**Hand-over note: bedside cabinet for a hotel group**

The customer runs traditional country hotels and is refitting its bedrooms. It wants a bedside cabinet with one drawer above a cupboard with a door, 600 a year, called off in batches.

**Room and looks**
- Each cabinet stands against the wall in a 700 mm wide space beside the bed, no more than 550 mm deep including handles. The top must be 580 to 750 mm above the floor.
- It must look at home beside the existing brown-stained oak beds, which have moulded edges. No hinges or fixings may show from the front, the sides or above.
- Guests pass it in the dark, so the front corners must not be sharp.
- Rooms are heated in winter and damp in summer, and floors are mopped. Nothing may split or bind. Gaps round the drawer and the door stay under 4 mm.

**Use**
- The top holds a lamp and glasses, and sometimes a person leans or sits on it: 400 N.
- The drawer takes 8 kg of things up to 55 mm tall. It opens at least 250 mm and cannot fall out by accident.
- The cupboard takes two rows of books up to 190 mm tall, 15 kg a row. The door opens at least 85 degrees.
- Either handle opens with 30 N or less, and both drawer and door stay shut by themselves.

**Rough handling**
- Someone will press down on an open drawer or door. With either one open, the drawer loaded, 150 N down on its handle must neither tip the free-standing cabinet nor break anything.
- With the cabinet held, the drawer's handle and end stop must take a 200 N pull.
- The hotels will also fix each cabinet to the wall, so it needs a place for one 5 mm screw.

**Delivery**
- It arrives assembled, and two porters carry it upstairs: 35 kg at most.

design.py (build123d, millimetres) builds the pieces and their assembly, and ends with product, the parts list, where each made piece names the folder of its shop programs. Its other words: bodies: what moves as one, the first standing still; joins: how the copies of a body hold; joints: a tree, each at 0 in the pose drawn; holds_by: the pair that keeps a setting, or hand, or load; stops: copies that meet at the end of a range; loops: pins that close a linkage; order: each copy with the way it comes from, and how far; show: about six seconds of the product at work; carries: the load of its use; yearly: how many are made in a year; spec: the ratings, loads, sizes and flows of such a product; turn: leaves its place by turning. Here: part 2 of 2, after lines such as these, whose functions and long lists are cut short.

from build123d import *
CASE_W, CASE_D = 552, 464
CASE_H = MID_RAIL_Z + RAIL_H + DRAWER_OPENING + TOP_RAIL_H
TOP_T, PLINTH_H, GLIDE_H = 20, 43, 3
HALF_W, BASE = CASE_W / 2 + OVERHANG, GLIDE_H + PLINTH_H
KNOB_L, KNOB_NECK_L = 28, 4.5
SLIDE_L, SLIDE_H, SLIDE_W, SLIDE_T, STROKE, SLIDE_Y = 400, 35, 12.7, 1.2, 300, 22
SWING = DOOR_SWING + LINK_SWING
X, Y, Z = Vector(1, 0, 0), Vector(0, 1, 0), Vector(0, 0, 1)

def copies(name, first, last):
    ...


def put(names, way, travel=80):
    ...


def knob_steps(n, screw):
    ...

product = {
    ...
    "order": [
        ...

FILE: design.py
        # The front's screws go in snug, and are tightened once the front has been shimmed to an even gap in its opening
        {"group": "drawer", "steps": [
            {"put": ["Drawer bottom-1"]}, put("Drawer back-1", Y), put("Drawer subfront-1", -Y), put("Drawer side-1", -X), put("Drawer side-2", X),
            put("Drawer front-1", -Y), put(copies("Front washer", 1, 4), Y), put(copies("Front screw", 1, 4), Y), *knob_steps(1, "Drawer knob screw-1"),
            put("Slide runner-1", -X), put("Slide runner-2", X), put(copies("Runner screw", 1, 3), -X), put(copies("Runner screw", 4, 6), X)]},
        put("@drawer", -Y, 450),  # each runner's stop is a sprung latch that clicks past the channel's and frees the drawer when pressed
        put("Catch-1", -X, 30), put(copies("Catch screw", 1, 2), -X, 30),
        put(copies("Hinge plate", 1, 2), -Y), put(copies("Plate screw", 1, 4), X, 30),
        {"group": "door", "steps": [
            {"put": ["Door rail-1"]}, put("Door biscuit-1", Z - X), put("Door biscuit-2", Z + X), put("Door panel-1", Z),
            put("Hinge stile-1", Z - X), put("Knob stile-1", Z + X), put("Door biscuit-3", Z - X), put("Door biscuit-4", Z + X), put("Door rail-2", Z),
            *knob_steps(2, "Door knob screw-1"), put("Strike-1", Y), put(copies("Strike screw", 1, 2), Y),
            *[put([f"{part}-{n}" for part in ("Hinge cup", "Long link", "Short link", "Hinge arm")], Y) for n in (1, 2)], put(copies("Cup screw", 1, 4), Y)]},
        put("@door", -Y, 120),
    ],
    "show": [{"move": {"drawer": STROKE}, "seconds": 1.5}, {"move": {"door": SWING}, "seconds": 1.8},
             {"move": {"drawer": 0}, "seconds": 1.2}, {"move": {"door": 0}, "seconds": 1.5}],
    "carries": [{"on": ["Top-1"], "newtons": 400}, {"on": ["Shelf-1"], "newtons": 150}, {"on": ["Drawer bottom-1"], "newtons": 80}],
    "spec": {"size": [2 * HALF_W, CASE_D + KNOB_L, BASE + CASE_H + TOP_T], "grams": 30000,
             "work": [{"drive": "drawer", "by": "hand", "out": "drawer", "travel": STROKE}],
             "loads": [{"on": "Knob-1", "newtons": 200, "way": [0, -1, 0]}, {"on": "Knob-1", "newtons": 150, "way": [0, 0, -1]},
                       {"on": "Knob-2", "newtons": 150, "way": [0, 0, -1]}]},
}
